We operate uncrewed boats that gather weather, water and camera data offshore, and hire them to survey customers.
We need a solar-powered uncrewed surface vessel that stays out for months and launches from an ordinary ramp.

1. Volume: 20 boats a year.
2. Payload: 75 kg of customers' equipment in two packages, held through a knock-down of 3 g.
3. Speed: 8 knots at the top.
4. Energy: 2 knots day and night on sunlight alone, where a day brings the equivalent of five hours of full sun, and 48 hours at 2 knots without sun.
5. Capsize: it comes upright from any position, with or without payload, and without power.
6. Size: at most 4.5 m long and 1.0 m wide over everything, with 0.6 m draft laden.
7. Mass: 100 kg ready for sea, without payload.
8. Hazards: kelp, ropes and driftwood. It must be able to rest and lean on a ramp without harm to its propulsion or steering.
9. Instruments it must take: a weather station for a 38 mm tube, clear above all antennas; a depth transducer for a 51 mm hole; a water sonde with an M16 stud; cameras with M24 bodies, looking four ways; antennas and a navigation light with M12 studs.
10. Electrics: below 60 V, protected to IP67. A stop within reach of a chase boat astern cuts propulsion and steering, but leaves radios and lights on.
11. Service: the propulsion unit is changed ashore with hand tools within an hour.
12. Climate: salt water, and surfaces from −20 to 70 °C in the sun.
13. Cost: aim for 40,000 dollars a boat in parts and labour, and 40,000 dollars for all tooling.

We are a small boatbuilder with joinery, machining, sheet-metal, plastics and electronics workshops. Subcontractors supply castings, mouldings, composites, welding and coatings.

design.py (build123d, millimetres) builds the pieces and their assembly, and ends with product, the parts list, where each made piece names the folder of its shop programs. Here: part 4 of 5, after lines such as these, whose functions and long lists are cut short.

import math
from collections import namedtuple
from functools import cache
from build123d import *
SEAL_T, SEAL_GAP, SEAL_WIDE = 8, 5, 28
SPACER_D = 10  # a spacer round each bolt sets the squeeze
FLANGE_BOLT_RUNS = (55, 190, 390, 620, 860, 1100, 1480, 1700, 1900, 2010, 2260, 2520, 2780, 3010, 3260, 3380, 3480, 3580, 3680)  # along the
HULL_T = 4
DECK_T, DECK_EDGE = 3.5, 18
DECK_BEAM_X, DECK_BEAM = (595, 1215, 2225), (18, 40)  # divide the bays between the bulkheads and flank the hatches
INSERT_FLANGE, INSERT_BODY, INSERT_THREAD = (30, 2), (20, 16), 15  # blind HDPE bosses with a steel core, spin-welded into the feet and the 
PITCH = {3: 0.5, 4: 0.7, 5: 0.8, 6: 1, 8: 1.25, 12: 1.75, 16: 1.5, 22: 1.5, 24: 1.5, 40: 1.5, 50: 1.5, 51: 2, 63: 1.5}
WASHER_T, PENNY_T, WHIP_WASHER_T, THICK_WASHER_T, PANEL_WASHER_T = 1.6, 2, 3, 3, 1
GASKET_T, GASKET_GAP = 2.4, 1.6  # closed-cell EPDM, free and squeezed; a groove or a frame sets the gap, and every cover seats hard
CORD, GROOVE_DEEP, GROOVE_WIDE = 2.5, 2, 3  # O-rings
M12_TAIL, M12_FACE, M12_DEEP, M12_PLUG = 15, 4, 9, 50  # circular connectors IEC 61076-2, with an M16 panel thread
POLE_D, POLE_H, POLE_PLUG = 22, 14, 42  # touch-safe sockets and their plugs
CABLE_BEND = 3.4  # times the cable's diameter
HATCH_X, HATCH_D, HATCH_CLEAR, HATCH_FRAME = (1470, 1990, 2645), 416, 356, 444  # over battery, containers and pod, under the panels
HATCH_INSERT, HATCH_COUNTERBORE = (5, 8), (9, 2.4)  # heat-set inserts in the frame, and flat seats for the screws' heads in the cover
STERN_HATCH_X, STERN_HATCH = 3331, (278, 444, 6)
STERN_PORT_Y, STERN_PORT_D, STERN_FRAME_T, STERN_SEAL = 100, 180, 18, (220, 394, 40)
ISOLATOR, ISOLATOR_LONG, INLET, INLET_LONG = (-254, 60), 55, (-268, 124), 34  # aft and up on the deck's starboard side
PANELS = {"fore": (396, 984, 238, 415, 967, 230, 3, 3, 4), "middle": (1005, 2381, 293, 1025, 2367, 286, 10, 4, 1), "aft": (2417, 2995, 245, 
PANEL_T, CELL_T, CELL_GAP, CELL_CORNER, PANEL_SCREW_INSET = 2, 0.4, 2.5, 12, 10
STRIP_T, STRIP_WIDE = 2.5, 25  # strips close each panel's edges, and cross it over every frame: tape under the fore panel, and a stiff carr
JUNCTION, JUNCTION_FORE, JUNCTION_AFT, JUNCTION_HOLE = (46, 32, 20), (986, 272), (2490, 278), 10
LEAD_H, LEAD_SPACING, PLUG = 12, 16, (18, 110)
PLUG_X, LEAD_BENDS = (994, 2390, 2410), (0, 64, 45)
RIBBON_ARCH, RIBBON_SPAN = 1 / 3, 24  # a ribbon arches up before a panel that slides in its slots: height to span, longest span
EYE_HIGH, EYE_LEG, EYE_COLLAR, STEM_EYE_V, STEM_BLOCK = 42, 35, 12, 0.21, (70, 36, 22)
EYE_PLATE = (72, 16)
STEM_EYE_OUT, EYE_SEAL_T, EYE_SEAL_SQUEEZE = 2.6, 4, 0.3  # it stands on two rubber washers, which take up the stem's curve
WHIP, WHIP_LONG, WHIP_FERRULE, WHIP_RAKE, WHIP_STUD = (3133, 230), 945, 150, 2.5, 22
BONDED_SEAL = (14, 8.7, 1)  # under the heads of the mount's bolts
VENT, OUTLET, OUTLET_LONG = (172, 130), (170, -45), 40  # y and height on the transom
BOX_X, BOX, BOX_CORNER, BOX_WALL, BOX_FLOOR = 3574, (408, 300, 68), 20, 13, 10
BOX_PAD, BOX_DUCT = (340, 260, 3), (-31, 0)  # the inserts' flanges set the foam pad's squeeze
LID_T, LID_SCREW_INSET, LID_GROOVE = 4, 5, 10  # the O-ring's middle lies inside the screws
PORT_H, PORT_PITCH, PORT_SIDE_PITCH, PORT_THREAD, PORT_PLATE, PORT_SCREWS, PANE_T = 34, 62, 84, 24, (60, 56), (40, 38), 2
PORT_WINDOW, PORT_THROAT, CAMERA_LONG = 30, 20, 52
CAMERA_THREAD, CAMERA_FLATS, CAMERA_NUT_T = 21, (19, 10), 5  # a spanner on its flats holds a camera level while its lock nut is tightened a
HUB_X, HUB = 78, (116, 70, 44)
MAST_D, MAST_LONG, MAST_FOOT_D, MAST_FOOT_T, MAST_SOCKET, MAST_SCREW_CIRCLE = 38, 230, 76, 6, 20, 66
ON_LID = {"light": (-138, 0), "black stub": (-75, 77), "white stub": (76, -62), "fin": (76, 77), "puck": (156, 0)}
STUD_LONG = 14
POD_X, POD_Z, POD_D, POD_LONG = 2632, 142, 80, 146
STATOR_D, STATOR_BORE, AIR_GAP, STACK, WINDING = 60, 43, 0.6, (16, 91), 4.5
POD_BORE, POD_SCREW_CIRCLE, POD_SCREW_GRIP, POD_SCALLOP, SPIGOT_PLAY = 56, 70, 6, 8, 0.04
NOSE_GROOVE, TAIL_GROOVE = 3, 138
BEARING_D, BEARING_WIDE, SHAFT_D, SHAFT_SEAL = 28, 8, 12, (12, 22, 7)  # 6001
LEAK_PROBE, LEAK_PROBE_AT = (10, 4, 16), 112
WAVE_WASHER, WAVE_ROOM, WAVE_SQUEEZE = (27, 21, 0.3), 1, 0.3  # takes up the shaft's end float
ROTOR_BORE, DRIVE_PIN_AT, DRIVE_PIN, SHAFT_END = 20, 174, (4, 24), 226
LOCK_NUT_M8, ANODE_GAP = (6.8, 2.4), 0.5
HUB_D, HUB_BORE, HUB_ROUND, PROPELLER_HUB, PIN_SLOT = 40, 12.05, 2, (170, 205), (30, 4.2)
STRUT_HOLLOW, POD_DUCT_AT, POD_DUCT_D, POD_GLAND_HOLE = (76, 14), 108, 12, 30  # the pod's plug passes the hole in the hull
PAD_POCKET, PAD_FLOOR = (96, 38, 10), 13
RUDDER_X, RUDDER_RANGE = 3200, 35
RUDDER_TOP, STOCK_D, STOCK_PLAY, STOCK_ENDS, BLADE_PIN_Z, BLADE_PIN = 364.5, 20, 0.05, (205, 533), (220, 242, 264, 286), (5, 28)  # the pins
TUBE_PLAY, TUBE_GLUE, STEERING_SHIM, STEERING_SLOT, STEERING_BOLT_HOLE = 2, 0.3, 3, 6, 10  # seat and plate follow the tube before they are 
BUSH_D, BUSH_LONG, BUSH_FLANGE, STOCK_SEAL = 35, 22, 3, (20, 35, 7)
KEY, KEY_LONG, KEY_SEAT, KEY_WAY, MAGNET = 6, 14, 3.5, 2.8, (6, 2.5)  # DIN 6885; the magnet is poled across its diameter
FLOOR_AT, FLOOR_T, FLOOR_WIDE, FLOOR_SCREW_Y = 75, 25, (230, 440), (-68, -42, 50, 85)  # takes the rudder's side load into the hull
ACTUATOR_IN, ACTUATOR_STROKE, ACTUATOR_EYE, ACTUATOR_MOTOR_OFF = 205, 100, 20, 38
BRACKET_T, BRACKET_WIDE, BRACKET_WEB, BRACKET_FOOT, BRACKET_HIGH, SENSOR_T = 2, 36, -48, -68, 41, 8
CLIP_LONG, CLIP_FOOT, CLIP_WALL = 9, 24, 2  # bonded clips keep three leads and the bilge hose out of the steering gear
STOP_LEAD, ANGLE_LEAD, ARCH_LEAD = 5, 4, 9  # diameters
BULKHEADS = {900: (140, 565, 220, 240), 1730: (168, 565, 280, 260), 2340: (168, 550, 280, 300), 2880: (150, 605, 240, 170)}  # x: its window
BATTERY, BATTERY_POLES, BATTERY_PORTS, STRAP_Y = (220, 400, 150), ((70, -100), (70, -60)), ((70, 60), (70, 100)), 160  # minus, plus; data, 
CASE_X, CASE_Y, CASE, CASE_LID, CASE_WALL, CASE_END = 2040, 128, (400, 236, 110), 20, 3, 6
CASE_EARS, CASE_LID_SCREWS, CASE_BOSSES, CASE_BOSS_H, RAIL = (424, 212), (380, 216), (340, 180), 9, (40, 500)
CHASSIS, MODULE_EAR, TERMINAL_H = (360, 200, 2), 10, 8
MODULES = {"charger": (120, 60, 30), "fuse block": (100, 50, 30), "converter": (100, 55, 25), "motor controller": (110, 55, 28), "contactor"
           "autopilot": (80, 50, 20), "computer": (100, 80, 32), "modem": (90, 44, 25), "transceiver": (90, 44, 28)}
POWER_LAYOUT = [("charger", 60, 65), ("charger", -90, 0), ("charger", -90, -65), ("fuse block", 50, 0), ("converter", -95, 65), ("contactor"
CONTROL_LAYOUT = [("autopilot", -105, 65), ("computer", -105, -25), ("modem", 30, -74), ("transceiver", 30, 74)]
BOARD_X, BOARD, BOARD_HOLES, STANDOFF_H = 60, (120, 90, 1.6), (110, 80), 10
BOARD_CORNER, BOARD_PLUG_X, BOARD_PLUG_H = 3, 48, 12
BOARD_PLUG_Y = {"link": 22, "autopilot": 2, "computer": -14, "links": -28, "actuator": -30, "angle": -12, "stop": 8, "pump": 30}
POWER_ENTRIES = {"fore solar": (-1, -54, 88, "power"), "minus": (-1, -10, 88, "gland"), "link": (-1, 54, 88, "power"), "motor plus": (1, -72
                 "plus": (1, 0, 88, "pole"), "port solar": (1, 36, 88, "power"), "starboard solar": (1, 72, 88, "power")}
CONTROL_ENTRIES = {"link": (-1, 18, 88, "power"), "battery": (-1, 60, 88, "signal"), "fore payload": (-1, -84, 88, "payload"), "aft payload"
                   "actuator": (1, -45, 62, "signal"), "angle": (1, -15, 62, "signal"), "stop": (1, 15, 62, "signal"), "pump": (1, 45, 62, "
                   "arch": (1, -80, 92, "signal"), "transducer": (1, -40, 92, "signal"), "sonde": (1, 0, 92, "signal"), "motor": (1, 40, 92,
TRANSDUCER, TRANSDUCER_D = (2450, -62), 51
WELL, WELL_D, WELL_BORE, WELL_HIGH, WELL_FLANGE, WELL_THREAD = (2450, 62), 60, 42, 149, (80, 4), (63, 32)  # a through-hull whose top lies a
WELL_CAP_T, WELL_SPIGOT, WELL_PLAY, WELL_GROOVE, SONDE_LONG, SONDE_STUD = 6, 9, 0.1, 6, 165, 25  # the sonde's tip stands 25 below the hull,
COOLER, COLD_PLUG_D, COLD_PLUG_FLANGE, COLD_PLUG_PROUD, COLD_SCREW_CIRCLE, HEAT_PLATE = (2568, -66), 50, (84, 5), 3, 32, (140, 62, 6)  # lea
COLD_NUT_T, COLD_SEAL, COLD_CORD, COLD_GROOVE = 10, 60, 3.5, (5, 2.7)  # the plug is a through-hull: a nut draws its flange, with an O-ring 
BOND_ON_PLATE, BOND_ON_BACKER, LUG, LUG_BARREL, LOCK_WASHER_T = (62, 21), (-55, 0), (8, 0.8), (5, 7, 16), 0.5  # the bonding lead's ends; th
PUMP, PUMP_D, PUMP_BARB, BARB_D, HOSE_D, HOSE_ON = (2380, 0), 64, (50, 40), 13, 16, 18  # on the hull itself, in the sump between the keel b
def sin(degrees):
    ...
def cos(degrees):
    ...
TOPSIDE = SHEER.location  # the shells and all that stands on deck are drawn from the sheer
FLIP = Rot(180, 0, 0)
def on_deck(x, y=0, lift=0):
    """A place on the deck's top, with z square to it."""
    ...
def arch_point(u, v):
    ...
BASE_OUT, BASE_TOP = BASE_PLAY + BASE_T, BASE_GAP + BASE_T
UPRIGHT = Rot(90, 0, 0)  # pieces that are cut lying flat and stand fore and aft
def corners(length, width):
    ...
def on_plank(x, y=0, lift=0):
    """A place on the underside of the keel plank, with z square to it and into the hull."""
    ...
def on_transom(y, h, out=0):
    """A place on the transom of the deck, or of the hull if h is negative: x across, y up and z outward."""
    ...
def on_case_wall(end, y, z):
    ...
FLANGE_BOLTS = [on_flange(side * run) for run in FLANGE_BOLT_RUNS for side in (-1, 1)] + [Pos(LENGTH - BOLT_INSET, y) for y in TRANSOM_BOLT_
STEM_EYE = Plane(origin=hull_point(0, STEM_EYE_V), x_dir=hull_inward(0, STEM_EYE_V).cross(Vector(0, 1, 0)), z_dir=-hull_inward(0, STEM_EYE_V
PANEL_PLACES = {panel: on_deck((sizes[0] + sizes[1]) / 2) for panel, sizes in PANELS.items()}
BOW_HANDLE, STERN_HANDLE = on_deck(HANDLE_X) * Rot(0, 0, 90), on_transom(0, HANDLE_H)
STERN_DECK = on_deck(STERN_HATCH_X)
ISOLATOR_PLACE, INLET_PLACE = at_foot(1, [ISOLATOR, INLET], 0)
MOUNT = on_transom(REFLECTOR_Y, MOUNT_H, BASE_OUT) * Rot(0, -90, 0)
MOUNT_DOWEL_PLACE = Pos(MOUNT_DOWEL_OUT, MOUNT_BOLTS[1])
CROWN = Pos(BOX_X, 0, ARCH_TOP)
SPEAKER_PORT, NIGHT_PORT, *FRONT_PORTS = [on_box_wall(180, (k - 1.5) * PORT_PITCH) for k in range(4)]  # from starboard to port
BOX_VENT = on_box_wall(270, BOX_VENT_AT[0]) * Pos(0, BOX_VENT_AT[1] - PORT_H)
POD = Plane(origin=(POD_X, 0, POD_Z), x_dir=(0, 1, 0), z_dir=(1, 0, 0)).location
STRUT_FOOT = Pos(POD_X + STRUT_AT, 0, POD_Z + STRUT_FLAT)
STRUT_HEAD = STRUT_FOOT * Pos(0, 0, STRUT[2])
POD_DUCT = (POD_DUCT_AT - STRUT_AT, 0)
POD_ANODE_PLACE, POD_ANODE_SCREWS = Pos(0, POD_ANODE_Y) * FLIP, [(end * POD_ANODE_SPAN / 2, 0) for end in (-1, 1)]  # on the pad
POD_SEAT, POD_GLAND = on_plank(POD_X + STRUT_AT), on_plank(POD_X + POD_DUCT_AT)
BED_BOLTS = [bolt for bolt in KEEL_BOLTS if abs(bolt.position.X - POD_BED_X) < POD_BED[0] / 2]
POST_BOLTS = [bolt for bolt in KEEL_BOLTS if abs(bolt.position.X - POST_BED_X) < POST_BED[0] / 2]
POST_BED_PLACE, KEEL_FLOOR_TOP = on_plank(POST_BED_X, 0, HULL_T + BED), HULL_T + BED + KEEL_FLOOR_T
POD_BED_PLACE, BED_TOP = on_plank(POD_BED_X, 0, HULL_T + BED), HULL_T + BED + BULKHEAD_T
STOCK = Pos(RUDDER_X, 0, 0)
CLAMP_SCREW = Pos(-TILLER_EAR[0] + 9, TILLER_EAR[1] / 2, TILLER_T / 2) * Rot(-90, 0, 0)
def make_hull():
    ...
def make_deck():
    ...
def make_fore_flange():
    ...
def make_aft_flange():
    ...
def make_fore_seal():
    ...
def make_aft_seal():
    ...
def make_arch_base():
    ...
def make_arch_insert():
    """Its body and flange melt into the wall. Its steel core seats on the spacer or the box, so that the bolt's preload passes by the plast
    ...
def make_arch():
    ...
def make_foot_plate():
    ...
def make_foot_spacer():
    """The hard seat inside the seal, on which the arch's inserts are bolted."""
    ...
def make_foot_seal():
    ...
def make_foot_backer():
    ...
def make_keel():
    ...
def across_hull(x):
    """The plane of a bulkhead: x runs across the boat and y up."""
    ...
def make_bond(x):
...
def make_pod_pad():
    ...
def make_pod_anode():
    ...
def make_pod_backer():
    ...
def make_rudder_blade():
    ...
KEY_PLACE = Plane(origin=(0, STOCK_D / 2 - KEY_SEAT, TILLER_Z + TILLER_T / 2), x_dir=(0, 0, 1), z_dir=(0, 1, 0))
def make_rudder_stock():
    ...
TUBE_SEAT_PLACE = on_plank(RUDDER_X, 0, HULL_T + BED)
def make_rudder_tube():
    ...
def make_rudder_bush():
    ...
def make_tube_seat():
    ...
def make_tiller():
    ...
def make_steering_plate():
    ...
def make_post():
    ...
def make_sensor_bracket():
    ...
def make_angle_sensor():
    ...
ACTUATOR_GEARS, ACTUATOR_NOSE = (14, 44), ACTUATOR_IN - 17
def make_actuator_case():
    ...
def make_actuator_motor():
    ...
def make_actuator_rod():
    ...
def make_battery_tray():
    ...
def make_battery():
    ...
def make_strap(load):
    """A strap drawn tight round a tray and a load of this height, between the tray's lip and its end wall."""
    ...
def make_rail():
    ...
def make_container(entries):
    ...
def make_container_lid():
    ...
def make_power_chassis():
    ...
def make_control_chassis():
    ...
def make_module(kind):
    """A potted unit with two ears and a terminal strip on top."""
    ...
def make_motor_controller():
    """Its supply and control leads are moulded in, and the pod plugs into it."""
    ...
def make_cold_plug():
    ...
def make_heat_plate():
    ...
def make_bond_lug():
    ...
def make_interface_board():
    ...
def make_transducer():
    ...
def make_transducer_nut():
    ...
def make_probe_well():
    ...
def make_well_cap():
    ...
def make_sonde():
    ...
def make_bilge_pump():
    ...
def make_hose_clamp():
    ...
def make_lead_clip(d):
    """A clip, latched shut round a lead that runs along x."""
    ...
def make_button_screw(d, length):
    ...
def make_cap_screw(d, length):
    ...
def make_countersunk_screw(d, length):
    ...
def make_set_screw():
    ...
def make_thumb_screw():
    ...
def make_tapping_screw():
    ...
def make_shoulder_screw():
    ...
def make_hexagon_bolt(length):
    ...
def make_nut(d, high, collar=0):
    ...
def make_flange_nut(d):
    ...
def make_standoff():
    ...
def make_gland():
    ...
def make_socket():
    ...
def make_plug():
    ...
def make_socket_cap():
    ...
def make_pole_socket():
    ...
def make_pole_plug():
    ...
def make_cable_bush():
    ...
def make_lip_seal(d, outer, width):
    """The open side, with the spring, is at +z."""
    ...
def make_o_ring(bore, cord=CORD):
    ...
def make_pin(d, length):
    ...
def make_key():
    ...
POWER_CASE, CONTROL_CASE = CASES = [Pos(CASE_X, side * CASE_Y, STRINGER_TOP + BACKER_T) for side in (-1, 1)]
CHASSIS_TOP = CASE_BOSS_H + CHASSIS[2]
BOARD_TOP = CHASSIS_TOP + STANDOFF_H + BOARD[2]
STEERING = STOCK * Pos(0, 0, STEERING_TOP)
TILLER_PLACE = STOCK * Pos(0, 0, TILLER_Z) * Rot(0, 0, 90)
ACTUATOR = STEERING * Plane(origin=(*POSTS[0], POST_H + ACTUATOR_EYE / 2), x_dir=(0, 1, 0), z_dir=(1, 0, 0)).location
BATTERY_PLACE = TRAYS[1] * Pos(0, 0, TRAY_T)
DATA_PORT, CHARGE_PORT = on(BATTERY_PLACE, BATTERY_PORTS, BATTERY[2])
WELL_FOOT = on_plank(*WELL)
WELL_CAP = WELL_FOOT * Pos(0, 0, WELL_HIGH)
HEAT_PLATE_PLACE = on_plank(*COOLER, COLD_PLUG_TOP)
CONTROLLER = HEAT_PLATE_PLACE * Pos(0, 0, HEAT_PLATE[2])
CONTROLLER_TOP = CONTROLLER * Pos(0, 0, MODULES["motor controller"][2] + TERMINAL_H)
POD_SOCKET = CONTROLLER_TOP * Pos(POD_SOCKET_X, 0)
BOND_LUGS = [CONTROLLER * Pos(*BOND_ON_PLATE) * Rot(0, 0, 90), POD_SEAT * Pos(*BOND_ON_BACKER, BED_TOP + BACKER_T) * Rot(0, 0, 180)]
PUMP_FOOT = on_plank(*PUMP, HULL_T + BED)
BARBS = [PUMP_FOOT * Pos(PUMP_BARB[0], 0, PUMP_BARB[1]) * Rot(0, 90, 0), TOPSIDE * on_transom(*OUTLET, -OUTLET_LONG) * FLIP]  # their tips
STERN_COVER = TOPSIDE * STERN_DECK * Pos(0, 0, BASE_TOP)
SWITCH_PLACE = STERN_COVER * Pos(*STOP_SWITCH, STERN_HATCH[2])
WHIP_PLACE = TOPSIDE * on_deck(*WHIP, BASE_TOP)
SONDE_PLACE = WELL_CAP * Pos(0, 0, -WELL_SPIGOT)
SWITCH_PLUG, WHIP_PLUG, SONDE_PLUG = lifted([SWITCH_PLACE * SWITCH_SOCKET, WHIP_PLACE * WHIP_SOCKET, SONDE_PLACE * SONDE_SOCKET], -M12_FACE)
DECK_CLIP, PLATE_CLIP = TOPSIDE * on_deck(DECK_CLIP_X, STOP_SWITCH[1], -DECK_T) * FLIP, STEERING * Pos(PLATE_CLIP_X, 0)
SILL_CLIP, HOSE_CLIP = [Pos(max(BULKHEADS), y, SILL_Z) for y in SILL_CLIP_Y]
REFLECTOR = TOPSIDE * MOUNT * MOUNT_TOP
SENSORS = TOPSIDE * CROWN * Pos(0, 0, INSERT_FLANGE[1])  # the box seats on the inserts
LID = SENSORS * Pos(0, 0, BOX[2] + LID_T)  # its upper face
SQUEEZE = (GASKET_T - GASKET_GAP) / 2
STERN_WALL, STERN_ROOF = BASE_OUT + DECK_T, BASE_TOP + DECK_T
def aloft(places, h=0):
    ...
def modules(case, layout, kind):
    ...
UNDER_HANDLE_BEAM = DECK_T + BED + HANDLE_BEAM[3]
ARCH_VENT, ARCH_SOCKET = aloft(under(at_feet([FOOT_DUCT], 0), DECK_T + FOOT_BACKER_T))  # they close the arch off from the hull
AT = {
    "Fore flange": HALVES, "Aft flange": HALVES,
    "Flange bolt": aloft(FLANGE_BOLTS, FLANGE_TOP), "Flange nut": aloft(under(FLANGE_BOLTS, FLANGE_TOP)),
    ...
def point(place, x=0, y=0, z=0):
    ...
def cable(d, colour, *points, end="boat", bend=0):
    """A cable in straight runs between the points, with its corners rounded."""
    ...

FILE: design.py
def ribbon(*places, arch=RIBBON_ARCH):
    """A flat lead along the deck, whose last stretch arches up."""
    *flat, foot, end = [point(TOPSIDE * on_deck(x, y, STRIP_T + PANEL_T / 2)) for x, y in places]
    crest = (foot + end) / 2 + Vector(0, 0, arch * (end - foot).length)
    return cable(PANEL_T - 0.4, "white", *flat, foot, crest, end)


def terminal(case, kind, x, y):
    """A place on the terminals of a module or of the board."""
    return point(case, x, y, BOARD_TOP + BOARD_PLUG_H if kind == "board" else CHASSIS_TOP + MODULES[kind][2] + TERMINAL_H)


def jumper(d, colour, case, first, second):
    a, b = terminal(case, *first), terminal(case, *second)
    high = max(a.Z, b.Z) + CABLE_BEND * d + 4
    return cable(d, colour, a, (a.X, a.Y, high), (b.X, b.Y, high), b)


def pair(d, case, first, second):
    """A red and a black jumper side by side."""
    aside = Vector(first[2] - second[2], second[1] - first[1]).normalized() * (d / 2 + 0.5)
    return [jumper(d, colour, case, *[(kind, x + side * aside.X, y + side * aside.Y) for kind, x, y in (first, second)]) for side, colour in ((1, "red"), (-1, "black"))]


def entry(case, name):
    return case * on_case_wall(*(POWER_ENTRIES if case is POWER_CASE else CONTROL_ENTRIES)[name][:3])


def leaving(case, name, *start):
    """The points of a lead from its terminal to the inner end of a socket or gland."""
    a, at = terminal(case, *start), entry(case, name)
    return [a, Vector(a.X, a.Y, at.position.Z), point(at, z=-M12_TAIL - 18), point(at, z=-M12_TAIL)]


def plugged(place, length=M12_PLUG, lead=80):
    """The first two points of a cable that leaves a plug."""
    return [point(place, z=length), point(place, z=length + lead)]


def entering(place, depth, lead=50):
    """The last two points of a cable that comes up to a fitting from below."""
    return [point(place, z=-depth - lead), point(place, z=-depth)]


def clipped(place, d, before=60, after=60):
    """The two ends of a cable's straight run through a clip."""
    return [point(place, x, 0, CLIP_WALL + d / 2) for x in (-before, after)]


def container_leads():
    power, control = POWER_CASE, CONTROL_CASE
    board = lambda name, side=1: ("board", BOARD_X + side * BOARD_PLUG_X, BOARD_PLUG_Y[name])
    link, coil = entry(power, "link"), terminal(power, "contactor", 130, -50)
    return [
        cable(8, "red", *leaving(power, "plus", "fuse block", 88, 8)), cable(6, "grey", *leaving(power, "link", "converter", -110, 60)),
        *[cable(6, "black", *leaving(power, f"{panel} solar", "charger", x, y)) for panel, x, y in (("starboard", 95, 65), ("port", -55, 14), ("fore", -110, -60))],
        *pair(3, power, ("charger", 60, 58), ("fuse block", 60, 12)), *pair(3, power, ("charger", -42, 2), ("fuse block", 12, 2)),
        *pair(3, power, ("charger", -45, -62), ("fuse block", 40, -14)), *pair(3, power, ("fuse block", 30, 13), ("converter", -58, 60)),
        jumper(6, "red", power, ("fuse block", 66, -12), ("contactor", 112, -62)),
        cable(3, "grey", point(link, 0, -5, -M12_TAIL), point(link, 0, -5, -M12_TAIL - 10), coil + (-270, 100, 55), coil + (0, 0, 55), coil),
        cable(6, "grey", *leaving(control, "link", *board("link", -1))), *[cable(5, "black", *leaving(control, name, *board(name))) for name in ("actuator", "angle", "stop", "pump")],
        *[cable(5, "black", *leaving(control, name, kind, x, y)) for name, kind, x, y in (
            ("battery", "autopilot", -125, 62), ("motor", "autopilot", -85, 62), ("arch", "modem", 55, -76), ("transducer", "computer", -90, -38), ("sonde", "computer", -90, -12), ("whip", "transceiver", 55, 76),
            ("fore payload", "modem", 16, -87), ("aft payload", "modem", 26, -76))],
        jumper(4, "grey", control, board("autopilot", -1), ("autopilot", -75, 50)), jumper(4, "red", control, board("computer", -1), ("computer", -66, -22)), jumper(4, "red", control, board("links", -1), ("modem", 12, -66)),
        jumper(4, "blue", control, ("autopilot", -95, 50), ("modem", -4, -62)), jumper(4, "blue", control, ("computer", -68, -42), ("modem", 0, -82)), jumper(4, "blue", control, ("transceiver", 30, 62), ("modem", 30, -62)),
    ]


def harness():
    power, control, junctions = POWER_CASE, CONTROL_CASE, AT["Junction box"]
    out = lambda case, name, lead=80: plugged(entry(case, name), lead=lead)
    gland = lambda name, *start: [*leaving(power, name, *start)[:3], point(entry(power, name), z=150)]
    minus, plus = [plugged(place, POLE_PLUG, 55) for place in AT["Battery plug"]]
    isolator_in, isolator_out = [entering(TOPSIDE * ISOLATOR_PLACE * Pos(x, 0), ISOLATOR_LONG, lead) for x, lead in ((-9, 50), (9, 75))]
    controller = lambda x, y: plugged(CONTROLLER_TOP * Pos(x, y), 0, 95)[::-1]
    cables = container_leads() + [
        cable(8, "black", *gland("minus", "fuse block", 14, -14), (1560, -138, 649), *minus[::-1]),
        cable(8, "red", *plus, (1640, 240, 649), (2920, 240, 603), *isolator_in),
        cable(8, "red", *plugged(entry(power, "plus"), POLE_PLUG, 140), (2600, 0, 612), (2800, 205, 612), *isolator_out),
        cable(6, "black", *plugged(CHARGE_PORT, lead=75), (1640, 245, 677), (2920, 245, 635), *entering(TOPSIDE * INLET_PLACE, INLET_LONG)),
        cable(5, "black", *plugged(DATA_PORT, lead=25), (1560, 188, 600), *out(control, "battery", 100)[::-1]),
        cable(8, "grey", *out(power, "link", 35), *out(control, "link", 35)[::-1]),
        cable(6, "black", *out(power, "fore solar", 100), (1480, -200, 640), *entering(junctions[0], 0, 90)),
        cable(6, "black", *out(power, "port solar"), (2390, -110, 600), *entering(junctions[2], 0, 120)),
        cable(6, "black", *out(power, "starboard solar"), (2390, -40, 660), *entering(junctions[3], 0, 90)),
        cable(8, "red", *gland("motor plus", "contactor", 126, -74), *controller(-22, -12)), cable(8, "black", *gland("motor minus", "fuse block", 88, -12), *controller(-42, -12)),
        cable(5, "black", *out(control, "motor", 130), (2530, 100, 530), *controller(-15, 12)),
        cable(3, "green", *[point(lug, LUG_BARREL[2] + on, 0, (LUG_BARREL[0] + LUG[1]) / 2) for lug, on in ((BOND_LUGS[0], 0), (BOND_LUGS[0], 29), (BOND_LUGS[1], 0))]),
    ]
    phase = [point(POD, 0, POD_D / 2, POD_DUCT_AT), point(POD, 0, 24.5, POD_DUCT_AT), point(POD, 0, 24.5, STACK[1] + WINDING)]
    cables += [cable(9, "orange", *plugged(POD_SOCKET, POLE_PLUG, 40), phase[0] + (0, 0, 312), phase[0])]
    cables += [cable(3.2, colour, *[p + (0, y, 0) for p in phase]) for colour, y in (("yellow", -3.25), ("blue", 0), ("brown", 3.25))]
    cables += [cable(2, "grey", phase[0] + (3, 0, 0), *[point(POD, 22 * sin(a), 22 * cos(a), LEAK_PROBE_AT) for a in (0, 45, 90, 135)], point(POD, 0, LEAK_PROBE[1] - POD_BORE / 2, LEAK_PROBE_AT))]
    sensor = point(STEERING, -16, 0, BRACKET_HIGH - SENSOR_T / 2)
    core = [point(TOPSIDE * Pos((arch_point(u, 3) + arch_point(u, 10)) / 2)) for u in (13, 12, 11, 10, 9)]
    hub_front, hub_side, hub_back = HUB_X - HUB[0] / 2, HUB[1] / 2, HUB_X + HUB[0] / 2
    cables += [
        cable(6, "black", *out(control, "actuator"), (2420, 112, 467), (2640, 120, 500), point(ACTUATOR, -ACTUATOR_MOTOR_OFF, 0, -130), point(ACTUATOR, -ACTUATOR_MOTOR_OFF, 0, ACTUATOR_GEARS[0] - 10), end="actuator"),
        cable(ANGLE_LEAD, "black", *out(control, "angle"), (2420, 130, 467), (2640, 135, 510), (2880, 60, 560), (2930, 5, 545), *clipped(PLATE_CLIP, ANGLE_LEAD, after=17), sensor - (18, 0, 0), sensor),
        cable(STOP_LEAD, "red", *out(control, "stop"), (2420, 150, 467), (2640, 155, 510), (2880, 140, 640), *clipped(DECK_CLIP, STOP_LEAD, after=30),
              point(DECK_CLIP, 90, 0, 100), *plugged(SWITCH_PLUG, lead=40)[::-1]),  # its loop lets the hatch lift far enough to unplug it, and hangs clear of the tiller
        cable(5, "black", *out(control, "pump", 85), (2385, 120, 440), (2380, 50, 448), point(PUMP_FOOT, z=130), point(PUMP_FOOT, z=90)),
        cable(6, "black", *out(control, "transducer"), (2385, 70, 530), *plugged(on_plank(*TRANSDUCER), 118, 70)[::-1]),
        cable(6, "black", *out(control, "sonde"), (2385, 120, 570), *plugged(SONDE_PLUG, lead=26)[::-1]),
        cable(ARCH_LEAD, "black", *out(control, "arch", 75), (2400, 10, 590), (2520, 160, 585), *clipped(SILL_CLIP, ARCH_LEAD), (3120, 175, 620), *plugged(ARCH_SOCKET, lead=45)[::-1]),
        cable(ARCH_LEAD, "black", *entering(ARCH_SOCKET, M12_TAIL, 42)[::-1], *core, point(SENSORS, *BOX_DUCT, -80), point(SENSORS, *BOX_DUCT, 34), point(SENSORS, hub_front, 0, 34)),
        cable(5, "black", *out(control, "whip"), (2880, 200, 660), (3060, 180, 648), *plugged(WHIP_PLUG, lead=32)[::-1]),
        cable(HOSE_D, "white", point(BARBS[0]), point(BARBS[0], z=130), *clipped(HOSE_CLIP, HOSE_D), point(BARBS[1], z=100), point(BARBS[1])),
    ]
    # each junction box takes one pole of the panels beside it; the leads in the gaps bring a panel's other pole across
    for x, radius, plug_place, boxes, nipple in zip(PLUG_X, LEAD_BENDS, AT["Lead plug"], (junctions[:2], junctions[2:], junctions[2:]), (1, -1, 1)):
        for side, box in zip((-1, 1), boxes):
            start = point(box, JUNCTION[0] / 2 + 10, side * nipple * LEAD_SPACING / 2, LEAD_H)
            corner = [point(TOPSIDE * on_deck(x, start.Y, LEAD_H))] if radius else []
            cables.append(cable(6, "black", start, *corner, point(plug_place, z=-side * PLUG[1] / 2), bend=radius))
    # flat ribbons from the junction boxes into the panels' edges
    (fore_x, fore_y), (aft_x, aft_y) = JUNCTION_FORE, JUNCTION_AFT
    cables += [ribbon((fore_x - 10, side * (fore_y - JUNCTION[0] / 2)), (fore_x - 10, side * PANELS["fore"][2]), arch=0) for side in (-1, 1)]
    cables += [ribbon(*[(x, side * (aft_y - 8)) for x in (aft_x - JUNCTION[0] / 2, PANELS["middle"][1] + RIBBON_SPAN, PANELS["middle"][1])]) for side in (-1, 1)]
    cables += [ribbon((aft_x, side * (aft_y - JUNCTION[1] / 2)), (aft_x, side * PANELS["aft"][2])) for side in (-1, 1)]
    # in the sensor box
    inside = lambda d, *points: cable(d, "black", *[point(SENSORS, *p) for p in points])
    front, beam, stud = CAMERA_LONG - BOX[0] / 2, BOX[1] / 2 - CAMERA_LONG, BOX[2] + LID_T - STUD_LONG
    cables += [inside(4, (front, y, PORT_H), (front + 20, y, PORT_H), (-60, socket, PORT_H), (hub_front, socket, PORT_H)) for y, socket in ((-PORT_PITCH / 2, -24), (PORT_PITCH / 2, 16), (1.5 * PORT_PITCH, 28))]
    cables += [inside(4, (0, side * beam, PORT_H), (0, side * 60, PORT_H), (40, side * 60, PORT_H), (40, side * hub_side, PORT_H)) for side in (-1, 1)]
    cables += [inside(4, (-front, 0, PORT_H), (hub_back, 0, PORT_H))]
    # the lid's leads lie in loops, so that it lifts far enough to unplug them
    loops = {"light": [(ON_LID["light"][0], -70), (-25, -70), (-25, -12), (hub_front, -12)], "black stub": [(-150, ON_LID["black stub"][1]), (-150, 115), (-25, 115), (-25, 20), (hub_front, 20)],
             "puck": [(ON_LID["puck"][0], -55), (180, -55), (180, 25), (hub_back, 25)],
             **{name: [(ON_LID[name][0], side * 115), (165, side * 115), (165, side * 70), (115, side * 70), (115, side * hub_side)] for name, side in (("white stub", -1), ("fin", 1))}}
    cables += [inside(3, (*ON_LID[name], stud), *[(*p, 47.5) for p in (ON_LID[name], *way)]) for name, way in loops.items()]
    cables += [inside(4, (0, 0, stud + STUD_LONG + MAST_FOOT_T + MAST_LONG), *[(*p, 47.5) for p in ((0, 0), (-100, 0), (-100, 34), (-50, 34), (-25, 8), (hub_front, 8))])]
    return cables


# ================================================================ Words for the product
def copies(name, *numbers):
    return [f"{name}-{k}" for k in numbers or range(1, len(AT.get(name, [0])) + 1)]


def put(name, *numbers, way=1, travel=60):
    """Steps that bring copies in from a direction, or along the z of their places (way: 1 or -1)."""
    steps = {}
    for copy in copies(name, *numbers):
        heading = AT[name][int(copy.rsplit("-", 1)[1]) - 1].z_axis.direction * way if way in (1, -1) else way.z_axis.direction if isinstance(way, Location) else Vector(way)
        steps.setdefault(tuple(round(v, 5) for v in heading), []).append(copy)
    return [{"put": names, "from": list(heading), "travel": travel} for heading, names in steps.items()]


def put_unit(names, way, travel=60):
    """The parts of one bought unit, or a group, in one step."""
    return [{"put": [copy for name in names for copy in ([name] if name[0] == "@" or name[-1].isdigit() else copies(name))], "from": list(way.z_axis.direction if isinstance(way, Location) else way), "travel": travel}]


def through_hatch(name):
    """Steps that lead plugs in through the nearest hatch and a bulkhead's window, to their sockets."""
    steps = []
    for copy, place in zip(copies(name), AT[name]):
        clear = point(place, z=125)
        hatch = HATCH_X[0 if clear.X < CASE_X else -1]
        steps.append({"put": [copy], "path": [list(clear - place.position), [0, 0, 150], [hatch - clear.X, -clear.Y, 0], [0, 0, 300]]})
    return steps


def poured(name):
    return [{"put": copies(name), "in_place": "poured"}]


def group(name, first, *steps):
    return [{"group": name, "steps": [{"put": copies(first)}, *steps]}]


def joined(how, host, *names):
    return [[copy, host, how] for name in names for copy in ([name] if name[-1].isdigit() else copies(name))]


def thread(male, d, start, end, points=CENTRE, pitch=0):
    return [{"male": male, "d": d, "pitch": pitch or PITCH[d], "from": [x, y, start], "to": [x, y, end]} for x, y in points]


def thread_at(places, d, depth):
    return [{"male": False, "d": d, "pitch": PITCH[d], "from": list(place.position), "to": list(point(place, z=-depth))} for place in places]


def made(name, material, finish, **more):
    return {name: {"folder": name.lower().replace(" ", "_"), "material": material, "finish": finish, **more}}


def bought(what, material, finish, grams, threads=None):
    return {"bought": what, "material": material, "finish": finish, "grams": grams, **({"threads": threads} if threads else {})}


def standard(what, *names, finish="stainless steel"):
    return {name: {"bought": what, "finish": finish} for name in names}


if __name__ == "__main__":
    fore_flange, aft_flange, eye, stringer, tray, rail, strap = make_fore_flange(), make_aft_flange(), make_eye(), make_stringer(), make_battery_tray(), make_rail(), make_strap(BATTERY[2])
    container_lid, charger, standoff, gland, tapping_screw = make_container_lid(), make_module("charger"), make_standoff(), make_gland(), make_tapping_screw()
    winding, inner_ring, outer_ring = make_end_winding(), sleeve(17.1, SHAFT_D, 0, BEARING_WIDE), sleeve(BEARING_D, 17.7, 0, BEARING_WIDE)
    shaft_seal, stock_seal, keel_floor, steering_shim = make_lip_seal(*SHAFT_SEAL), make_lip_seal(*STOCK_SEAL), make_keel_floor(), sleeve(18, 6.4, 0, STEERING_SHIM)
    socket, plug, pole_socket, pole_plug, thumb_screw, set_screw = make_socket(), make_plug(), make_pole_socket(), make_pole_plug(), make_thumb_screw(), make_set_screw()
    blade_pin, bush, post, shoulder_screw = make_pin(*BLADE_PIN), make_rudder_bush(), make_post(), make_shoulder_screw()
    hatch_frame, hatch_gasket, hatch_cover, screw_pad = make_hatch_frame(), make_hatch_gasket(), make_hatch_cover(), make_screw_pad()
    junction_box, lead_plug, handle, handle_backer = make_junction_box(), make_lead_plug(), make_handle(), make_handle_backer()

    foot_plate, foot_backer, arch_insert, hatch_insert = make_foot_plate(), make_foot_backer(), make_arch_insert(), sleeve(HATCH_INSERT[0], 4, -HATCH_INSERT[1], 0)
    camera, pane, bezel, blank_plate, wind_transducer, lens = make_camera(), make_pane(), make_bezel(), make_blank_plate(), make_wind_transducer(), make_light_lens()
    washer, penny_washer, thick_washer, panel_washer = sleeve(16, 8.4, 0, WASHER_T), sleeve(24, 8.4, 0, PENNY_T), sleeve(17, 6.4, 0, THICK_WASHER_T), sleeve(12, 4.3, 0, PANEL_WASHER_T)
    lock_nut_m6, lock_nut_m8, thin_nut_m12, thin_nut_m16 = make_nut(6, 5.2, 1.8), make_nut(8, *LOCK_NUT_M8), make_nut(12, 6), make_nut(16, 8)
    flange_nut_m5, flange_nut_m6, flange_spacer = make_flange_nut(5), make_flange_nut(6), sleeve(SPACER_D, 6.4, 0, SEAL_GAP)
    foot_spacer, foot_seal, port_gasket, eye_seal = make_foot_spacer(), make_foot_seal(), make_port_gasket(), sleeve(EYE_COLLAR, 6, 0, EYE_SEAL_T)
    port_frame, hose_end, hose_clamp = make_port_frame(), sleeve(HOSE_D, BARB_D, -HOSE_ON, 0), make_hose_clamp()
    bulkheads, beams = [across_hull(x).location for x in sorted(BULKHEADS)], aloft([across_deck(x).location for x in DECK_BEAM_X])

    assembly = Compound(children=[
        TOPSIDE * make_hull(),  # Hull-1
        TOPSIDE * make_deck(),  # Deck-1
        *[place * fore_flange for place in AT["Fore flange"]],  # Fore flange
        *[place * aft_flange for place in AT["Aft flange"]],  # Aft flange
        TOPSIDE * Pos(0, 0, -SEAL_T / 2) * make_fore_seal(),  # Fore seal-1
        TOPSIDE * Pos(0, 0, -SEAL_T / 2) * make_aft_seal(),  # Aft seal-1
        *[place * make_button_screw(5, 35) for place in AT["Flange bolt"]],  # Flange bolt
        *[place * flange_spacer for place in AT["Flange spacer"]],  # Flange spacer
        *[place * flange_nut_m5 for place in AT["Flange nut"]],  # Flange nut
        *[place * eye for place in AT["Side eye"]],  # Side eye
        *[place * flange_nut_m6 for place in AT["Side eye nut"]],  # Side eye nut
        TOPSIDE * STEM_EYE * Pos(0, 0, STEM_EYE_OUT) * make_eye(EYE_PLATE),  # Stem eye-1
        *[place * eye_seal for place in AT["Stem eye seal"]],  # Stem eye seal
        TOPSIDE * STEM_EYE * make_stem_block(),  # Stem block-1
        *[place * flange_nut_m6 for place in AT["Stem eye nut"]],  # Stem eye nut
        UPRIGHT * make_keel(),  # Keel-1
        *[place * penny_washer for place in AT["Keel washer"]],  # Keel washer
        *[place * make_hexagon_bolt(40) for place in AT["Keel bolt"]],  # Keel bolt
        *[place * make_hexagon_bolt(50) for place in AT["Long keel bolt"]],  # Long keel bolt
        *[place * keel_floor for place in AT["Keel floor"]],  # Keel floor
        POST_BED_PLACE * make_post_bed(),  # Post bed-1
        POD_BED_PLACE * make_pod_bed(),  # Pod bed-1
        Plane.YZ.offset(RUDDER_X + FLOOR_AT).location * make_rudder_floor(),  # Rudder floor-1
        bulkheads[0] * make_bow_bulkhead(),  # Bow bulkhead-1
        bulkheads[1] * make_battery_bulkhead(),  # Battery bulkhead-1
        bulkheads[2] * make_keel_bulkhead(),  # Keel bulkhead-1
        bulkheads[3] * make_steering_bulkhead(),  # Steering bulkhead-1
        bulkheads[0] * make_bond(sorted(BULKHEADS)[0]),  # Bow bond-1
        bulkheads[1] * make_bond(sorted(BULKHEADS)[1]),  # Battery bond-1
        bulkheads[2] * make_bond(sorted(BULKHEADS)[2]),  # Keel bond-1
        bulkheads[3] * make_bond(sorted(BULKHEADS)[3]),  # Steering bond-1
        bulkheads[0] * make_packing(sorted(BULKHEADS)[0]),  # Bow packing-1
        bulkheads[1] * make_packing(sorted(BULKHEADS)[1]),  # Battery packing-1
        bulkheads[2] * make_packing(sorted(BULKHEADS)[2]),  # Keel packing-1
        bulkheads[3] * make_packing(sorted(BULKHEADS)[3]),  # Steering packing-1
        *[place * stringer for place in AT["Stringer"]],  # Stringer

        *[place * tray for place in AT["Battery tray"]],  # Battery tray
        *[place * rail for place in AT["Rail"]],  # Rail
        *[place * tapping_screw for place in AT["Stringer screw"]],  # Stringer screw
        BATTERY_PLACE * make_battery(),  # Battery-1
        *[place * pole_plug for place in AT["Battery plug"]],  # Battery plug
        DATA_PORT * plug,  # Data plug-1
        CHARGE_PORT * plug,  # Charge plug-1
        *[place * strap for place in AT["Strap"]],  # Strap
        *[place * make_strap(0) for place in AT["Payload strap"]],  # Payload strap
        POWER_CASE * make_container(POWER_ENTRIES),  # Power container-1
        CONTROL_CASE * make_container(CONTROL_ENTRIES),  # Control container-1
        *[place * make_cap_screw(5, 8) for place in AT["Container screw"]],  # Container screw
        *[place * container_lid for place in AT["Container lid"]],  # Container lid
        *[place * thumb_screw for place in AT["Container lid screw"]],  # Container lid screw
        *[place * gland for place in AT["Container gland"]],  # Container gland
        *[place * socket for place in AT["Power socket"]],  # Power socket
        *[place * plug for place in AT["Power plug"]],  # Power plug
        *[place * socket for place in AT["Signal socket"]],  # Signal socket
        *[place * plug for place in AT["Signal plug"]],  # Signal plug
        *[place * socket for place in AT["Coax socket"]],  # Coax socket
        *[place * plug for place in AT["Coax plug"]],  # Coax plug
        *[place * socket for place in AT["Payload socket"]],  # Payload socket
        *[place * make_socket_cap() for place in AT["Payload cap"]],  # Payload cap
        *[place * pole_socket for place in AT["Pole socket"]],  # Pole socket
        *[place * pole_plug for place in AT["Pole plug"]],  # Pole plug
        POWER_CASE * Pos(0, 0, CASE_BOSS_H) * make_power_chassis(),  # Power chassis-1
        CONTROL_CASE * Pos(0, 0, CASE_BOSS_H) * make_control_chassis(),  # Control chassis-1
        *[place * make_cap_screw(4, 8) for place in AT["Chassis screw"]],  # Chassis screw
        *[place * charger for place in AT["Charger"]],  # Charger
        modules(POWER_CASE, POWER_LAYOUT, "fuse block")[0] * make_module("fuse block"),  # Fuse block-1
        modules(POWER_CASE, POWER_LAYOUT, "converter")[0] * make_module("converter"),  # Converter-1
        modules(POWER_CASE, POWER_LAYOUT, "contactor")[0] * make_module("contactor"),  # Contactor-1
        modules(CONTROL_CASE, CONTROL_LAYOUT, "autopilot")[0] * make_module("autopilot"),  # Autopilot-1
        modules(CONTROL_CASE, CONTROL_LAYOUT, "computer")[0] * make_module("computer"),  # Computer-1
        modules(CONTROL_CASE, CONTROL_LAYOUT, "modem")[0] * make_module("modem"),  # Modem-1
        modules(CONTROL_CASE, CONTROL_LAYOUT, "transceiver")[0] * make_module("transceiver"),  # Transceiver-1
        *[place * make_cap_screw(3, 6) for place in AT["Module screw"]],  # Module screw
        *[place * standoff for place in AT["Standoff"]],  # Standoff
        CONTROL_CASE * Pos(BOARD_X, 0, BOARD_TOP - BOARD[2]) * make_interface_board(),  # Interface board-1
        *[place * make_cap_screw(3, 6) for place in AT["Board screw"]],  # Board screw
        on_plank(*COOLER) * make_cold_plug(),  # Cold plug-1
        on_plank(*COOLER, -COLD_GROOVE[1] / 2) * make_o_ring(COLD_SEAL, COLD_CORD),  # Cold O-ring-1
        on_plank(*COOLER, BED_TOP) * make_nut(COLD_PLUG_D, COLD_NUT_T),  # Cold nut-1
        HEAT_PLATE_PLACE * make_heat_plate(),  # Heat plate-1
        *[place * make_countersunk_screw(5, 16) for place in AT["Cold screw"]],  # Cold screw
        CONTROLLER * make_motor_controller(),  # Motor controller-1
        *[place * make_cap_screw(3, 6) for place in AT["Controller screw"]],  # Controller screw
        POD_SOCKET * pole_plug,  # Pod plug-1
        on_plank(*TRANSDUCER) * make_transducer(),  # Transducer-1
        on_plank(*TRANSDUCER, BED_TOP) * make_transducer_nut(),  # Transducer nut-1
        WELL_FOOT * make_probe_well(),  # Probe well-1
        WELL_FOOT * Pos(0, 0, BED_TOP) * make_nut(WELL_THREAD[0], 12),  # Well nut-1
        WELL_CAP * Pos(0, 0, GROOVE_WIDE / 2 - WELL_GROOVE) * make_o_ring(WELL_BORE - 2 * GROOVE_DEEP),  # Well O-ring-1
        WELL_CAP * make_well_cap(),  # Well cap-1
        *[place * make_button_screw(4, 16) for place in AT["Well screw"]],  # Well screw
        SONDE_PLACE * make_sonde(),  # Sonde-1
        SONDE_PLUG * plug,  # Sonde plug-1
        WELL_CAP * Pos(0, 0, WELL_CAP_T) * thin_nut_m16,  # Sonde nut-1
        PUMP_FOOT * make_bilge_pump(),  # Bilge pump-1
        TOPSIDE * on_transom(*OUTLET) * make_outlet(),  # Outlet-1
        TOPSIDE * on_transom(*OUTLET, -HULL_T) * FLIP * thin_nut_m16,  # Outlet nut-1
        *[place * hose_end for place in AT["Hose end"]],  # Hose end
        *[place * hose_clamp for place in AT["Hose clamp"]],  # Hose clamp

        POD * make_pod_housing(),  # Pod housing-1
        POD * make_pod_nose(),  # Pod nose-1
        POD * make_pod_tail(),  # Pod tail-1
        POD * Pos(0, 0, NOSE_GROOVE + GROOVE_WIDE / 2) * make_o_ring(STATOR_D - 2 * GROOVE_DEEP),  # Nose O-ring-1
        POD * Pos(0, 0, TAIL_GROOVE + GROOVE_WIDE / 2) * make_o_ring(POD_BORE - 2 * GROOVE_DEEP),  # Tail O-ring-1
        *[place * make_cap_screw(4, 16) for place in AT["Nose screw"]],  # Nose screw
        *[place * make_cap_screw(4, 16) for place in AT["Tail screw"]],  # Tail screw
        POD * make_stator(),  # Stator-1
        *[place * winding for place in AT["End winding"]],  # End winding
        POD * make_rotor(),  # Rotor-1
        POD * make_shaft(),  # Shaft-1
        *[place * inner_ring for place in AT["Bearing inner ring"]],  # Bearing inner ring
        *[place * outer_ring for place in AT["Bearing outer ring"]],  # Bearing outer ring
        POD * Pos(0, 0, WAVE_SEAT - WAVE_ROOM - WAVE_SQUEEZE) * make_wave_washer(),  # Wave washer-1
        *[place * shaft_seal for place in AT["Shaft seal"]],  # Shaft seal
        POD * Pos(0, 0, SEAL_SEAT + SHAFT_SEAL[2]) * make_grease_ring(),  # Grease ring-1
        POD * make_leak_probe(),  # Leak probe-1
        POD * DRIVE_PIN_PLACE * Pos(0, 0, -DRIVE_PIN[1] / 2) * make_pin(*DRIVE_PIN),  # Drive pin-1
        POD * make_propeller(),  # Propeller-1
        POD * Pos(0, 0, PROPELLER_HUB[1]) * penny_washer,  # Propeller washer-1
        POD * Pos(0, 0, PROPELLER_HUB[1] + PENNY_T) * lock_nut_m8,  # Propeller nut-1
        POD * Pos(0, 0, PROPELLER_HUB[1]) * make_anode(),  # Anode nut-1
        STRUT_FOOT * make_strut(),  # Strut-1
        STRUT_HEAD * make_pod_pad(),  # Pod pad-1
        STRUT_HEAD * POD_ANODE_PLACE * make_pod_anode(),  # Pod anode-1
        *[place * make_cap_screw(5, 20) for place in AT["Anode screw"]],  # Anode screw
        STRUT_HEAD * PAD_FACE * Pos(0, 0, -GROOVE_DEEP / 2) * cord_ring(*PAD_SEAL),  # Pad O-ring-1
        POD_SEAT * Pos(0, 0, BED_TOP) * make_pod_backer(),  # Pod backer-1
        *[place * washer for place in AT["Pod washer"]],  # Pod washer
        *[place * make_hexagon_bolt(30) for place in AT["Pod bolt"]],  # Pod bolt
        *[place * make_bond_lug() for place in AT["Bond lug"]],  # Bond lug
        *[place * sleeve(8, 4.3, 0, LOCK_WASHER_T) for place in AT["Bond washer"]],  # Bond washer
        *[place * make_cap_screw(4, 6) for place in AT["Bond screw"]],  # Bond screw
        STRUT_HEAD * Pos(*POD_DUCT, PAD_FLOOR) * gland,  # Pod gland-1

        STOCK * make_rudder_blade(),  # Rudder blade-1
        STOCK * make_rudder_stock(),  # Rudder stock-1
        *[place * blade_pin for place in AT["Blade pin"]],  # Blade pin
        STOCK * make_rudder_tube(),  # Rudder tube-1
        TUBE_SEAT_PLACE * make_tube_seat(),  # Tube seat-1
        *[place * bush for place in AT["Rudder bush"]],  # Rudder bush
        *[place * stock_seal for place in AT["Stock seal"]],  # Stock seal
        *[place * make_button_screw(4, 12) for place in AT["Tube screw"]],  # Tube screw
        TILLER_PLACE * make_tiller(),  # Tiller-1
        STOCK * KEY_PLACE.location * make_key(),  # Key-1
        TILLER_PLACE * CLAMP_SCREW * make_cap_screw(6, 25),  # Clamp screw-1
        STOCK * Pos(0, 0, STOCK_ENDS[1] - MAGNET[1]) * disc(*MAGNET),  # Magnet-1
        STEERING * make_steering_plate(),  # Steering plate-1
        *[place * make_cap_screw(6, 30) for place in AT["Steering bolt"]],  # Steering bolt
        *[place * steering_shim for place in AT["Steering shim"]],  # Steering shim
        *[place * thick_washer for place in AT["Steering washer"]],  # Steering washer
        *[place * lock_nut_m6 for place in AT["Steering nut"]],  # Steering nut
        *[place * tapping_screw for place in AT["Floor screw"]],  # Floor screw
        *[place * post for place in AT["Post"]],  # Post
        *[place * make_cap_screw(6, 16) for place in AT["Post screw"]],  # Post screw
        ACTUATOR * make_actuator_case(),  # Actuator case-1
        ACTUATOR * Pos(-ACTUATOR_MOTOR_OFF, 0, 0) * make_actuator_motor(),  # Actuator motor-1
        ACTUATOR * Pos(0, 0, ACTUATOR_IN + ACTUATOR_STROKE / 2) * make_actuator_rod(),  # Actuator rod-1
        *[place * shoulder_screw for place in AT["Shoulder screw"]],  # Shoulder screw
        STEERING * make_sensor_bracket(),  # Sensor bracket-1
        *[place * make_cap_screw(4, 8) for place in AT["Bracket screw"]],  # Bracket screw
        STEERING * Pos(0, 0, BRACKET_HIGH - SENSOR_T) * make_angle_sensor(),  # Angle sensor-1
        *[place * make_cap_screw(3, 6) for place in AT["Sensor screw"]],  # Sensor screw
        DECK_CLIP * make_lead_clip(STOP_LEAD),  # Deck cable clip-1
        PLATE_CLIP * make_lead_clip(ANGLE_LEAD),  # Plate cable clip-1
        SILL_CLIP * make_lead_clip(ARCH_LEAD),  # Sill cable clip-1
        HOSE_CLIP * make_lead_clip(HOSE_D),  # Sill hose clip-1

        beams[0] * make_fore_beam(),  # Fore beam-1
        beams[1] * make_battery_beam(),  # Battery beam-1
        beams[2] * make_container_beam(),  # Container beam-1
        TOPSIDE * BOW_HANDLE * Pos(0, 0, -UNDER_HANDLE_BEAM) * make_handle_beam(),  # Handle beam-1
        *[place * hatch_frame for place in AT["Hatch frame"]],  # Hatch frame
        *[place * hatch_gasket for place in AT["Hatch gasket"]],  # Hatch gasket
        *[place * hatch_cover for place in AT["Hatch cover"]],  # Hatch cover
        *[place * hatch_insert for place in AT["Hatch insert"]],  # Hatch insert
        *[place * make_button_screw(4, 10) for place in AT["Hatch screw"]],  # Hatch screw
        TOPSIDE * PANEL_PLACES["fore"] * make_panel("fore"),  # Fore panel-1
        TOPSIDE * PANEL_PLACES["fore"] * make_cells("fore"),  # Fore cells-1
        TOPSIDE * PANEL_PLACES["fore"] * make_strips("fore"),  # Fore tape-1
        TOPSIDE * PANEL_PLACES["middle"] * make_panel("middle"),  # Middle panel-1
        TOPSIDE * PANEL_PLACES["middle"] * make_cells("middle"),  # Middle cells-1
        TOPSIDE * PANEL_PLACES["middle"] * make_strips("middle"),  # Middle carrier-1
        TOPSIDE * PANEL_PLACES["aft"] * make_panel("aft"),  # Aft panel-1
        TOPSIDE * PANEL_PLACES["aft"] * make_cells("aft"),  # Aft cells-1
        TOPSIDE * PANEL_PLACES["aft"] * make_strips("aft"),  # Aft carrier-1
        *[place * screw_pad for place in AT["Screw pad"]],  # Screw pad
        *[place * panel_washer for place in AT["Panel washer"]],  # Panel washer
        *[place * make_button_screw(4, 14) for place in AT["Panel screw"]],  # Panel screw
        *[place * junction_box for place in AT["Junction box"]],  # Junction box
        *[place * lead_plug for place in AT["Lead plug"]],  # Lead plug
        *[place * handle for place in AT["Handle"]],  # Handle
        *[place * handle_backer for place in AT["Handle backer"]],  # Handle backer
        *[place * make_button_screw(6, 20) for place in AT["Handle bolt"]],  # Handle bolt
        *[place * make_button_screw(6, 35) for place in AT["Long handle bolt"]],  # Long handle bolt
        TOPSIDE * ISOLATOR_PLACE * make_isolator(),  # Isolator-1
        TOPSIDE * ISOLATOR_PLACE * Pos(0, 0, -DECK_T) * FLIP * make_nut(40, 7),  # Isolator nut-1
        TOPSIDE * INLET_PLACE * make_charge_inlet(),  # Charge inlet-1
        TOPSIDE * INLET_PLACE * Pos(0, 0, -DECK_T) * FLIP * make_nut(24, 6),  # Inlet nut-1

        TOPSIDE * make_arch_base(),  # Arch base-1
        TOPSIDE * make_arch(),  # Arch-1
        *[place * arch_insert for place in AT["Arch insert"]],  # Arch insert
        *[place * foot_plate for place in AT["Foot plate"]],  # Foot plate
        *[place * foot_spacer for place in AT["Foot spacer"]],  # Foot spacer
        *[place * foot_seal for place in AT["Foot seal"]],  # Foot seal
        *[place * foot_backer for place in AT["Foot backer"]],  # Foot backer
        *[place * make_button_screw(4, 20) for place in AT["Foot screw"]],  # Foot screw
        *[place * washer for place in AT["Foot washer"]],  # Foot washer
        *[place * make_hexagon_bolt(30) for place in AT["Foot bolt"]],  # Foot bolt
        ARCH_VENT * make_arch_vent(),  # Arch vent-1
        ARCH_SOCKET * socket,  # Arch socket-1
        ARCH_SOCKET * plug,  # Arch plug-1
        TOPSIDE * STERN_DECK * Pos(0, 0, -DECK_T - STERN_FRAME_T) * make_stern_frame(),  # Stern frame-1
        STERN_COVER * Pos(0, 0, -SQUEEZE) * make_stern_gasket(),  # Stern gasket-1
        STERN_COVER * make_stern_hatch(),  # Stern hatch-1
        *[place * make_button_screw(5, 25) for place in AT["Stern screw"]],  # Stern screw
        SWITCH_PLACE * make_stop_switch(),  # Stop switch-1
        SWITCH_PLACE * Pos(0, 0, -STERN_HATCH[2]) * FLIP * thin_nut_m16,  # Switch nut-1
        SWITCH_PLUG * plug,  # Switch plug-1
        WHIP_PLACE * make_whip_base(),  # Whip base-1
        WHIP_PLACE * make_whip_coil(),  # Whip coil-1
        WHIP_PLACE * make_whip_cap(),  # Whip cap-1
        WHIP_PLACE * Pos(0, 0, WHIP_FERRULE) * make_whip(),  # Whip-1
        WHIP_PLACE * Pos(0, 0, -STERN_ROOF) * FLIP * sleeve(50, 17, 0, WHIP_WASHER_T),  # Whip washer-1
        WHIP_PLACE * Pos(0, 0, -STERN_ROOF - WHIP_WASHER_T) * FLIP * thin_nut_m16,  # Whip nut-1
        WHIP_PLUG * plug,  # Whip plug-1
        TOPSIDE * on_transom(*VENT, BASE_OUT) * make_vent(),  # Vent-1
        TOPSIDE * on_transom(*VENT, -DECK_T) * FLIP * thin_nut_m12,  # Vent nut-1
        TOPSIDE * MOUNT * make_reflector_mount(),  # Reflector mount-1
        *[place * make_hexagon_bolt(40) for place in AT["Mount bolt"]],  # Mount bolt
        *[place * penny_washer for place in AT["Mount washer"]],  # Mount washer
        *[place * sleeve(*BONDED_SEAL[:2], 0, BONDED_SEAL[2]) for place in AT["Mount seal"]],  # Mount seal
        TOPSIDE * MOUNT * MOUNT_DOWEL_PLACE * make_cross_dowel(),  # Mount nut-1
        REFLECTOR * make_reflector_foot(),  # Reflector foot-1
        REFLECTOR * make_reflector_tube(),  # Reflector tube-1
        REFLECTOR * make_reflector_vanes(),  # Reflector vanes-1
        REFLECTOR * make_reflector_cap(),  # Reflector cap-1

        TOPSIDE * CROWN * Pos(0, 0, (INSERT_FLANGE[1] - BOX_PAD[2]) / 2) * make_box_pad(),  # Box pad-1
        SENSORS * make_sensor_box(),  # Sensor box-1
        *[place * washer for place in AT["Box washer"]],  # Box washer
        *[place * make_hexagon_bolt(25) for place in AT["Box bolt"]],  # Box bolt
        *[place * camera for place in AT["Camera"]],  # Camera
        SENSORS * NIGHT_PORT * camera,  # Night camera-1
        SENSORS * SPEAKER_PORT * make_speaker(),  # Speaker-1
        *[place * make_nut(PORT_THREAD, CAMERA_NUT_T) for place in AT["Camera nut"]],  # Camera nut
        SENSORS * BOX_VENT * make_box_vent(),  # Box vent-1
        *[place * port_gasket for place in AT["Port gasket"]],  # Port gasket
        *[place * port_frame for place in AT["Port frame"]],  # Port frame
        *[place * pane for place in AT["Pane"]],  # Pane
        *[place * bezel for place in AT["Bezel"]],  # Bezel
        *[place * blank_plate for place in AT["Blank plate"]],  # Blank plate
        SENSORS * SPEAKER_PORT * Pos(0, 0, GASKET_GAP) * make_grille(),  # Grille-1
        *[place * make_button_screw(3, 12) for place in AT["Port screw"]],  # Port screw
        SENSORS * Pos(0, 0, BOX_FLOOR) * make_hub(),  # Sensor hub-1
        *[place * make_cap_screw(3, 8) for place in AT["Hub screw"]],  # Hub screw
        SENSORS * Pos(0, 0, BOX[2] - GROOVE_DEEP / 2) * cord_ring(*LID_SEAL),  # Lid O-ring-1
        LID * Pos(0, 0, -LID_T) * make_lid(),  # Lid-1
        *[place * make_button_screw(4, 16) for place in AT["Lid screw"]],  # Lid screw
        LID * Pos(0, 0, -LID_T) * FLIP * make_cable_bush(),  # Cable grommet-1
        LID * make_mast_foot(),  # Mast foot-1
        *[place * make_button_screw(4, 12) for place in AT["Mast screw"]],  # Mast screw
        LID * Pos(0, 0, MAST_FOOT_T) * make_mast(),  # Mast-1
        LID * make_weather_head(),  # Weather head-1
        *[place * wind_transducer for place in AT["Wind transducer"]],  # Wind transducer
        *[place * set_screw for place in AT["Head set screw"]],  # Head set screw
        LID * Pos(*ON_LID["light"]) * make_light_base(),  # Light base-1
        LID * Pos(*ON_LID["light"]) * lens,  # Red lens-1
        LID * Pos(*ON_LID["light"]) * Rot(0, 0, 180) * lens,  # Green lens-1
        LID * Pos(*ON_LID["black stub"]) * make_black_stub(),  # Satellite antenna-1
        LID * Pos(*ON_LID["white stub"]) * make_white_stub(),  # Cellular antenna-1
        LID * Pos(*ON_LID["fin"]) * make_fin(),  # Radio antenna-1
        LID * Pos(*ON_LID["puck"]) * make_puck(),  # Position antenna-1
        *[place * thin_nut_m12 for place in AT["Stud nut"]],  # Stud nut
    ])

    WHITE, RED, BLACK, NAVY = "#f2f3f2 plastic", "#8c0f22 plastic", "black plastic", "#1c2540 plastic"
    SHEET, BAR, STAINLESS = "aluminium 5052-H32", "aluminium 6061-T6", "stainless steel 316"
    FOAM = "foam"  # closed-cell EPDM sponge
    MOTOR = "frameless brushless motor 60 x 75, bore 20, 48 V, 1.1 kW, 3.6 N m at 3000 rpm, sensorless"
    RAM = "electric linear actuator 12 V 3 A, 350 N, 32 mm/s, stroke 100, end switches, self-locking, IP67"
    WHIP_NAME, REFLECTOR_NAME = "VHF whip antenna 0.95 m, M16 stud with M12 coaxial socket", "tubular radar reflector 50 x 560, stainless M8 stud"
    HEAD_NAME, LIGHT_NAME = "ultrasonic weather station with tilt-compensated compass 12 V 0.5 W, sealed socket for 38 mm tube", "bicolour LED navigation light 12 V 1.5 W, sealed M12 stud"

    PANEL_NAMES = {panel: f"semi-flexible solar panel {watts} W, {PANELS[panel][1] - PANELS[panel][0]} x {2 * PANELS[panel][2]}" for panel, watts in zip(PANELS, (60, 180, 60))}
    STUD = thread(True, 12, 0, -STUD_LONG)
    PANEL_THREAD, COUPLING = thread(True, 16, 0, -M12_TAIL), thread(True, 12, M12_FACE, M12_FACE - M12_DEEP + 0.5, pitch=1)
    CONNECTORS = {"Power": "M12 power {}, four poles, 63 V 16 A", "Signal": "keyed M12 {}, 4 A", "Coax": "M12 coaxial {}, 50 ohm", **dict.fromkeys(("Arch", "Payload"), "M12 {} for Ethernet and 12 V 6 A")}
    socket_of = lambda kind: bought(CONNECTORS[kind].format("socket") + ", IP67, M16 panel thread with O-ring", "nickel-plated brass and plastic", "nickel", 14, PANEL_THREAD + thread(False, 12, M12_FACE, M12_FACE - M12_DEEP, pitch=1))
    plug_of = lambda kind: bought(CONNECTORS[kind].format("plug") + ", IP67, moulded on its lead, tightened by hand", "brass in plastic", BLACK, 18, COUPLING)
    wired_plug = bought(CONNECTORS["Power"].format("plug") + ", IP67, field-wired, with screw terminals and a cable gland, tightened by hand", "brass in plastic", BLACK, 28, COUPLING)
    stud_socket = lambda mouth: [{**row, "pitch": 1} for row in thread_at([mouth], 12, M12_DEEP)]
    case_threads = lambda table: thread(False, 4, CASE[2], CASE[2] - 14, corners(*CASE_LID_SCREWS)) + thread(False, 4, CASE_BOSS_H, CASE_BOSS_H - 7, corners(*CASE_BOSSES)) + thread_at([on_case_wall(*at[:3]) for at in table.values()], 16, CASE_END)
    FRAMES = ("Bow", "Battery", "Keel", "Steering")
    KEEL_SEATS = ["Pod bed-1"] * len(BED_BOLTS) + copies("Keel floor") + ["Post bed-1"] * len(POST_BOLTS)
    ABOVE, BELOW, AHEAD, ASTERN, ABEAM = (0, 0, 1), (0, 0, -1), (-1, 0, 0), (1, 0, 0), (0, -1, 0)
    OVERHEAD, UNDERNEATH = TOPSIDE, TOPSIDE * FLIP
    flange_sides = [range(1, 2 * len(FLANGE_BOLT_RUNS), 2), range(2, 2 * len(FLANGE_BOLT_RUNS) + 1, 2), range(2 * len(FLANGE_BOLT_RUNS) + 1, len(FLANGE_BOLTS) + 1)]  # port, starboard, transom

    product = {
        "name": "DataXplorer solar uncrewed surface vessel",
        "yearly": 20,
        "pieces": {
            **made("Hull", "ASA", WHITE), **made("Deck", "ASA", WHITE), **made("Fore flange", "ASA", WHITE), **made("Aft flange", "ASA", WHITE),
            **made("Fore seal", FOAM, "black rubber"), **made("Aft seal", FOAM, "black rubber"),
            **made("Keel", "phenolic laminate", "white paint"), **made("Stem block", "PA12", WHITE), **made("Stringer", "spruce", "spruce"),
            **made("Pod bed", "plywood", "plywood"), **made("Post bed", "plywood", "plywood"), **made("Keel floor", "plywood", "plywood"), **made("Rudder floor", "spruce", "spruce"),
            **made("Fore beam", "spruce", "spruce"), **made("Battery beam", "spruce", "spruce"), **made("Container beam", "spruce", "spruce"), **made("Handle beam", "plywood", "plywood"),
            **made("Bow bulkhead", "plywood", "plywood"), **made("Battery bulkhead", "plywood", "plywood"), **made("Keel bulkhead", "plywood", "plywood"), **made("Steering bulkhead", "plywood", "plywood"),
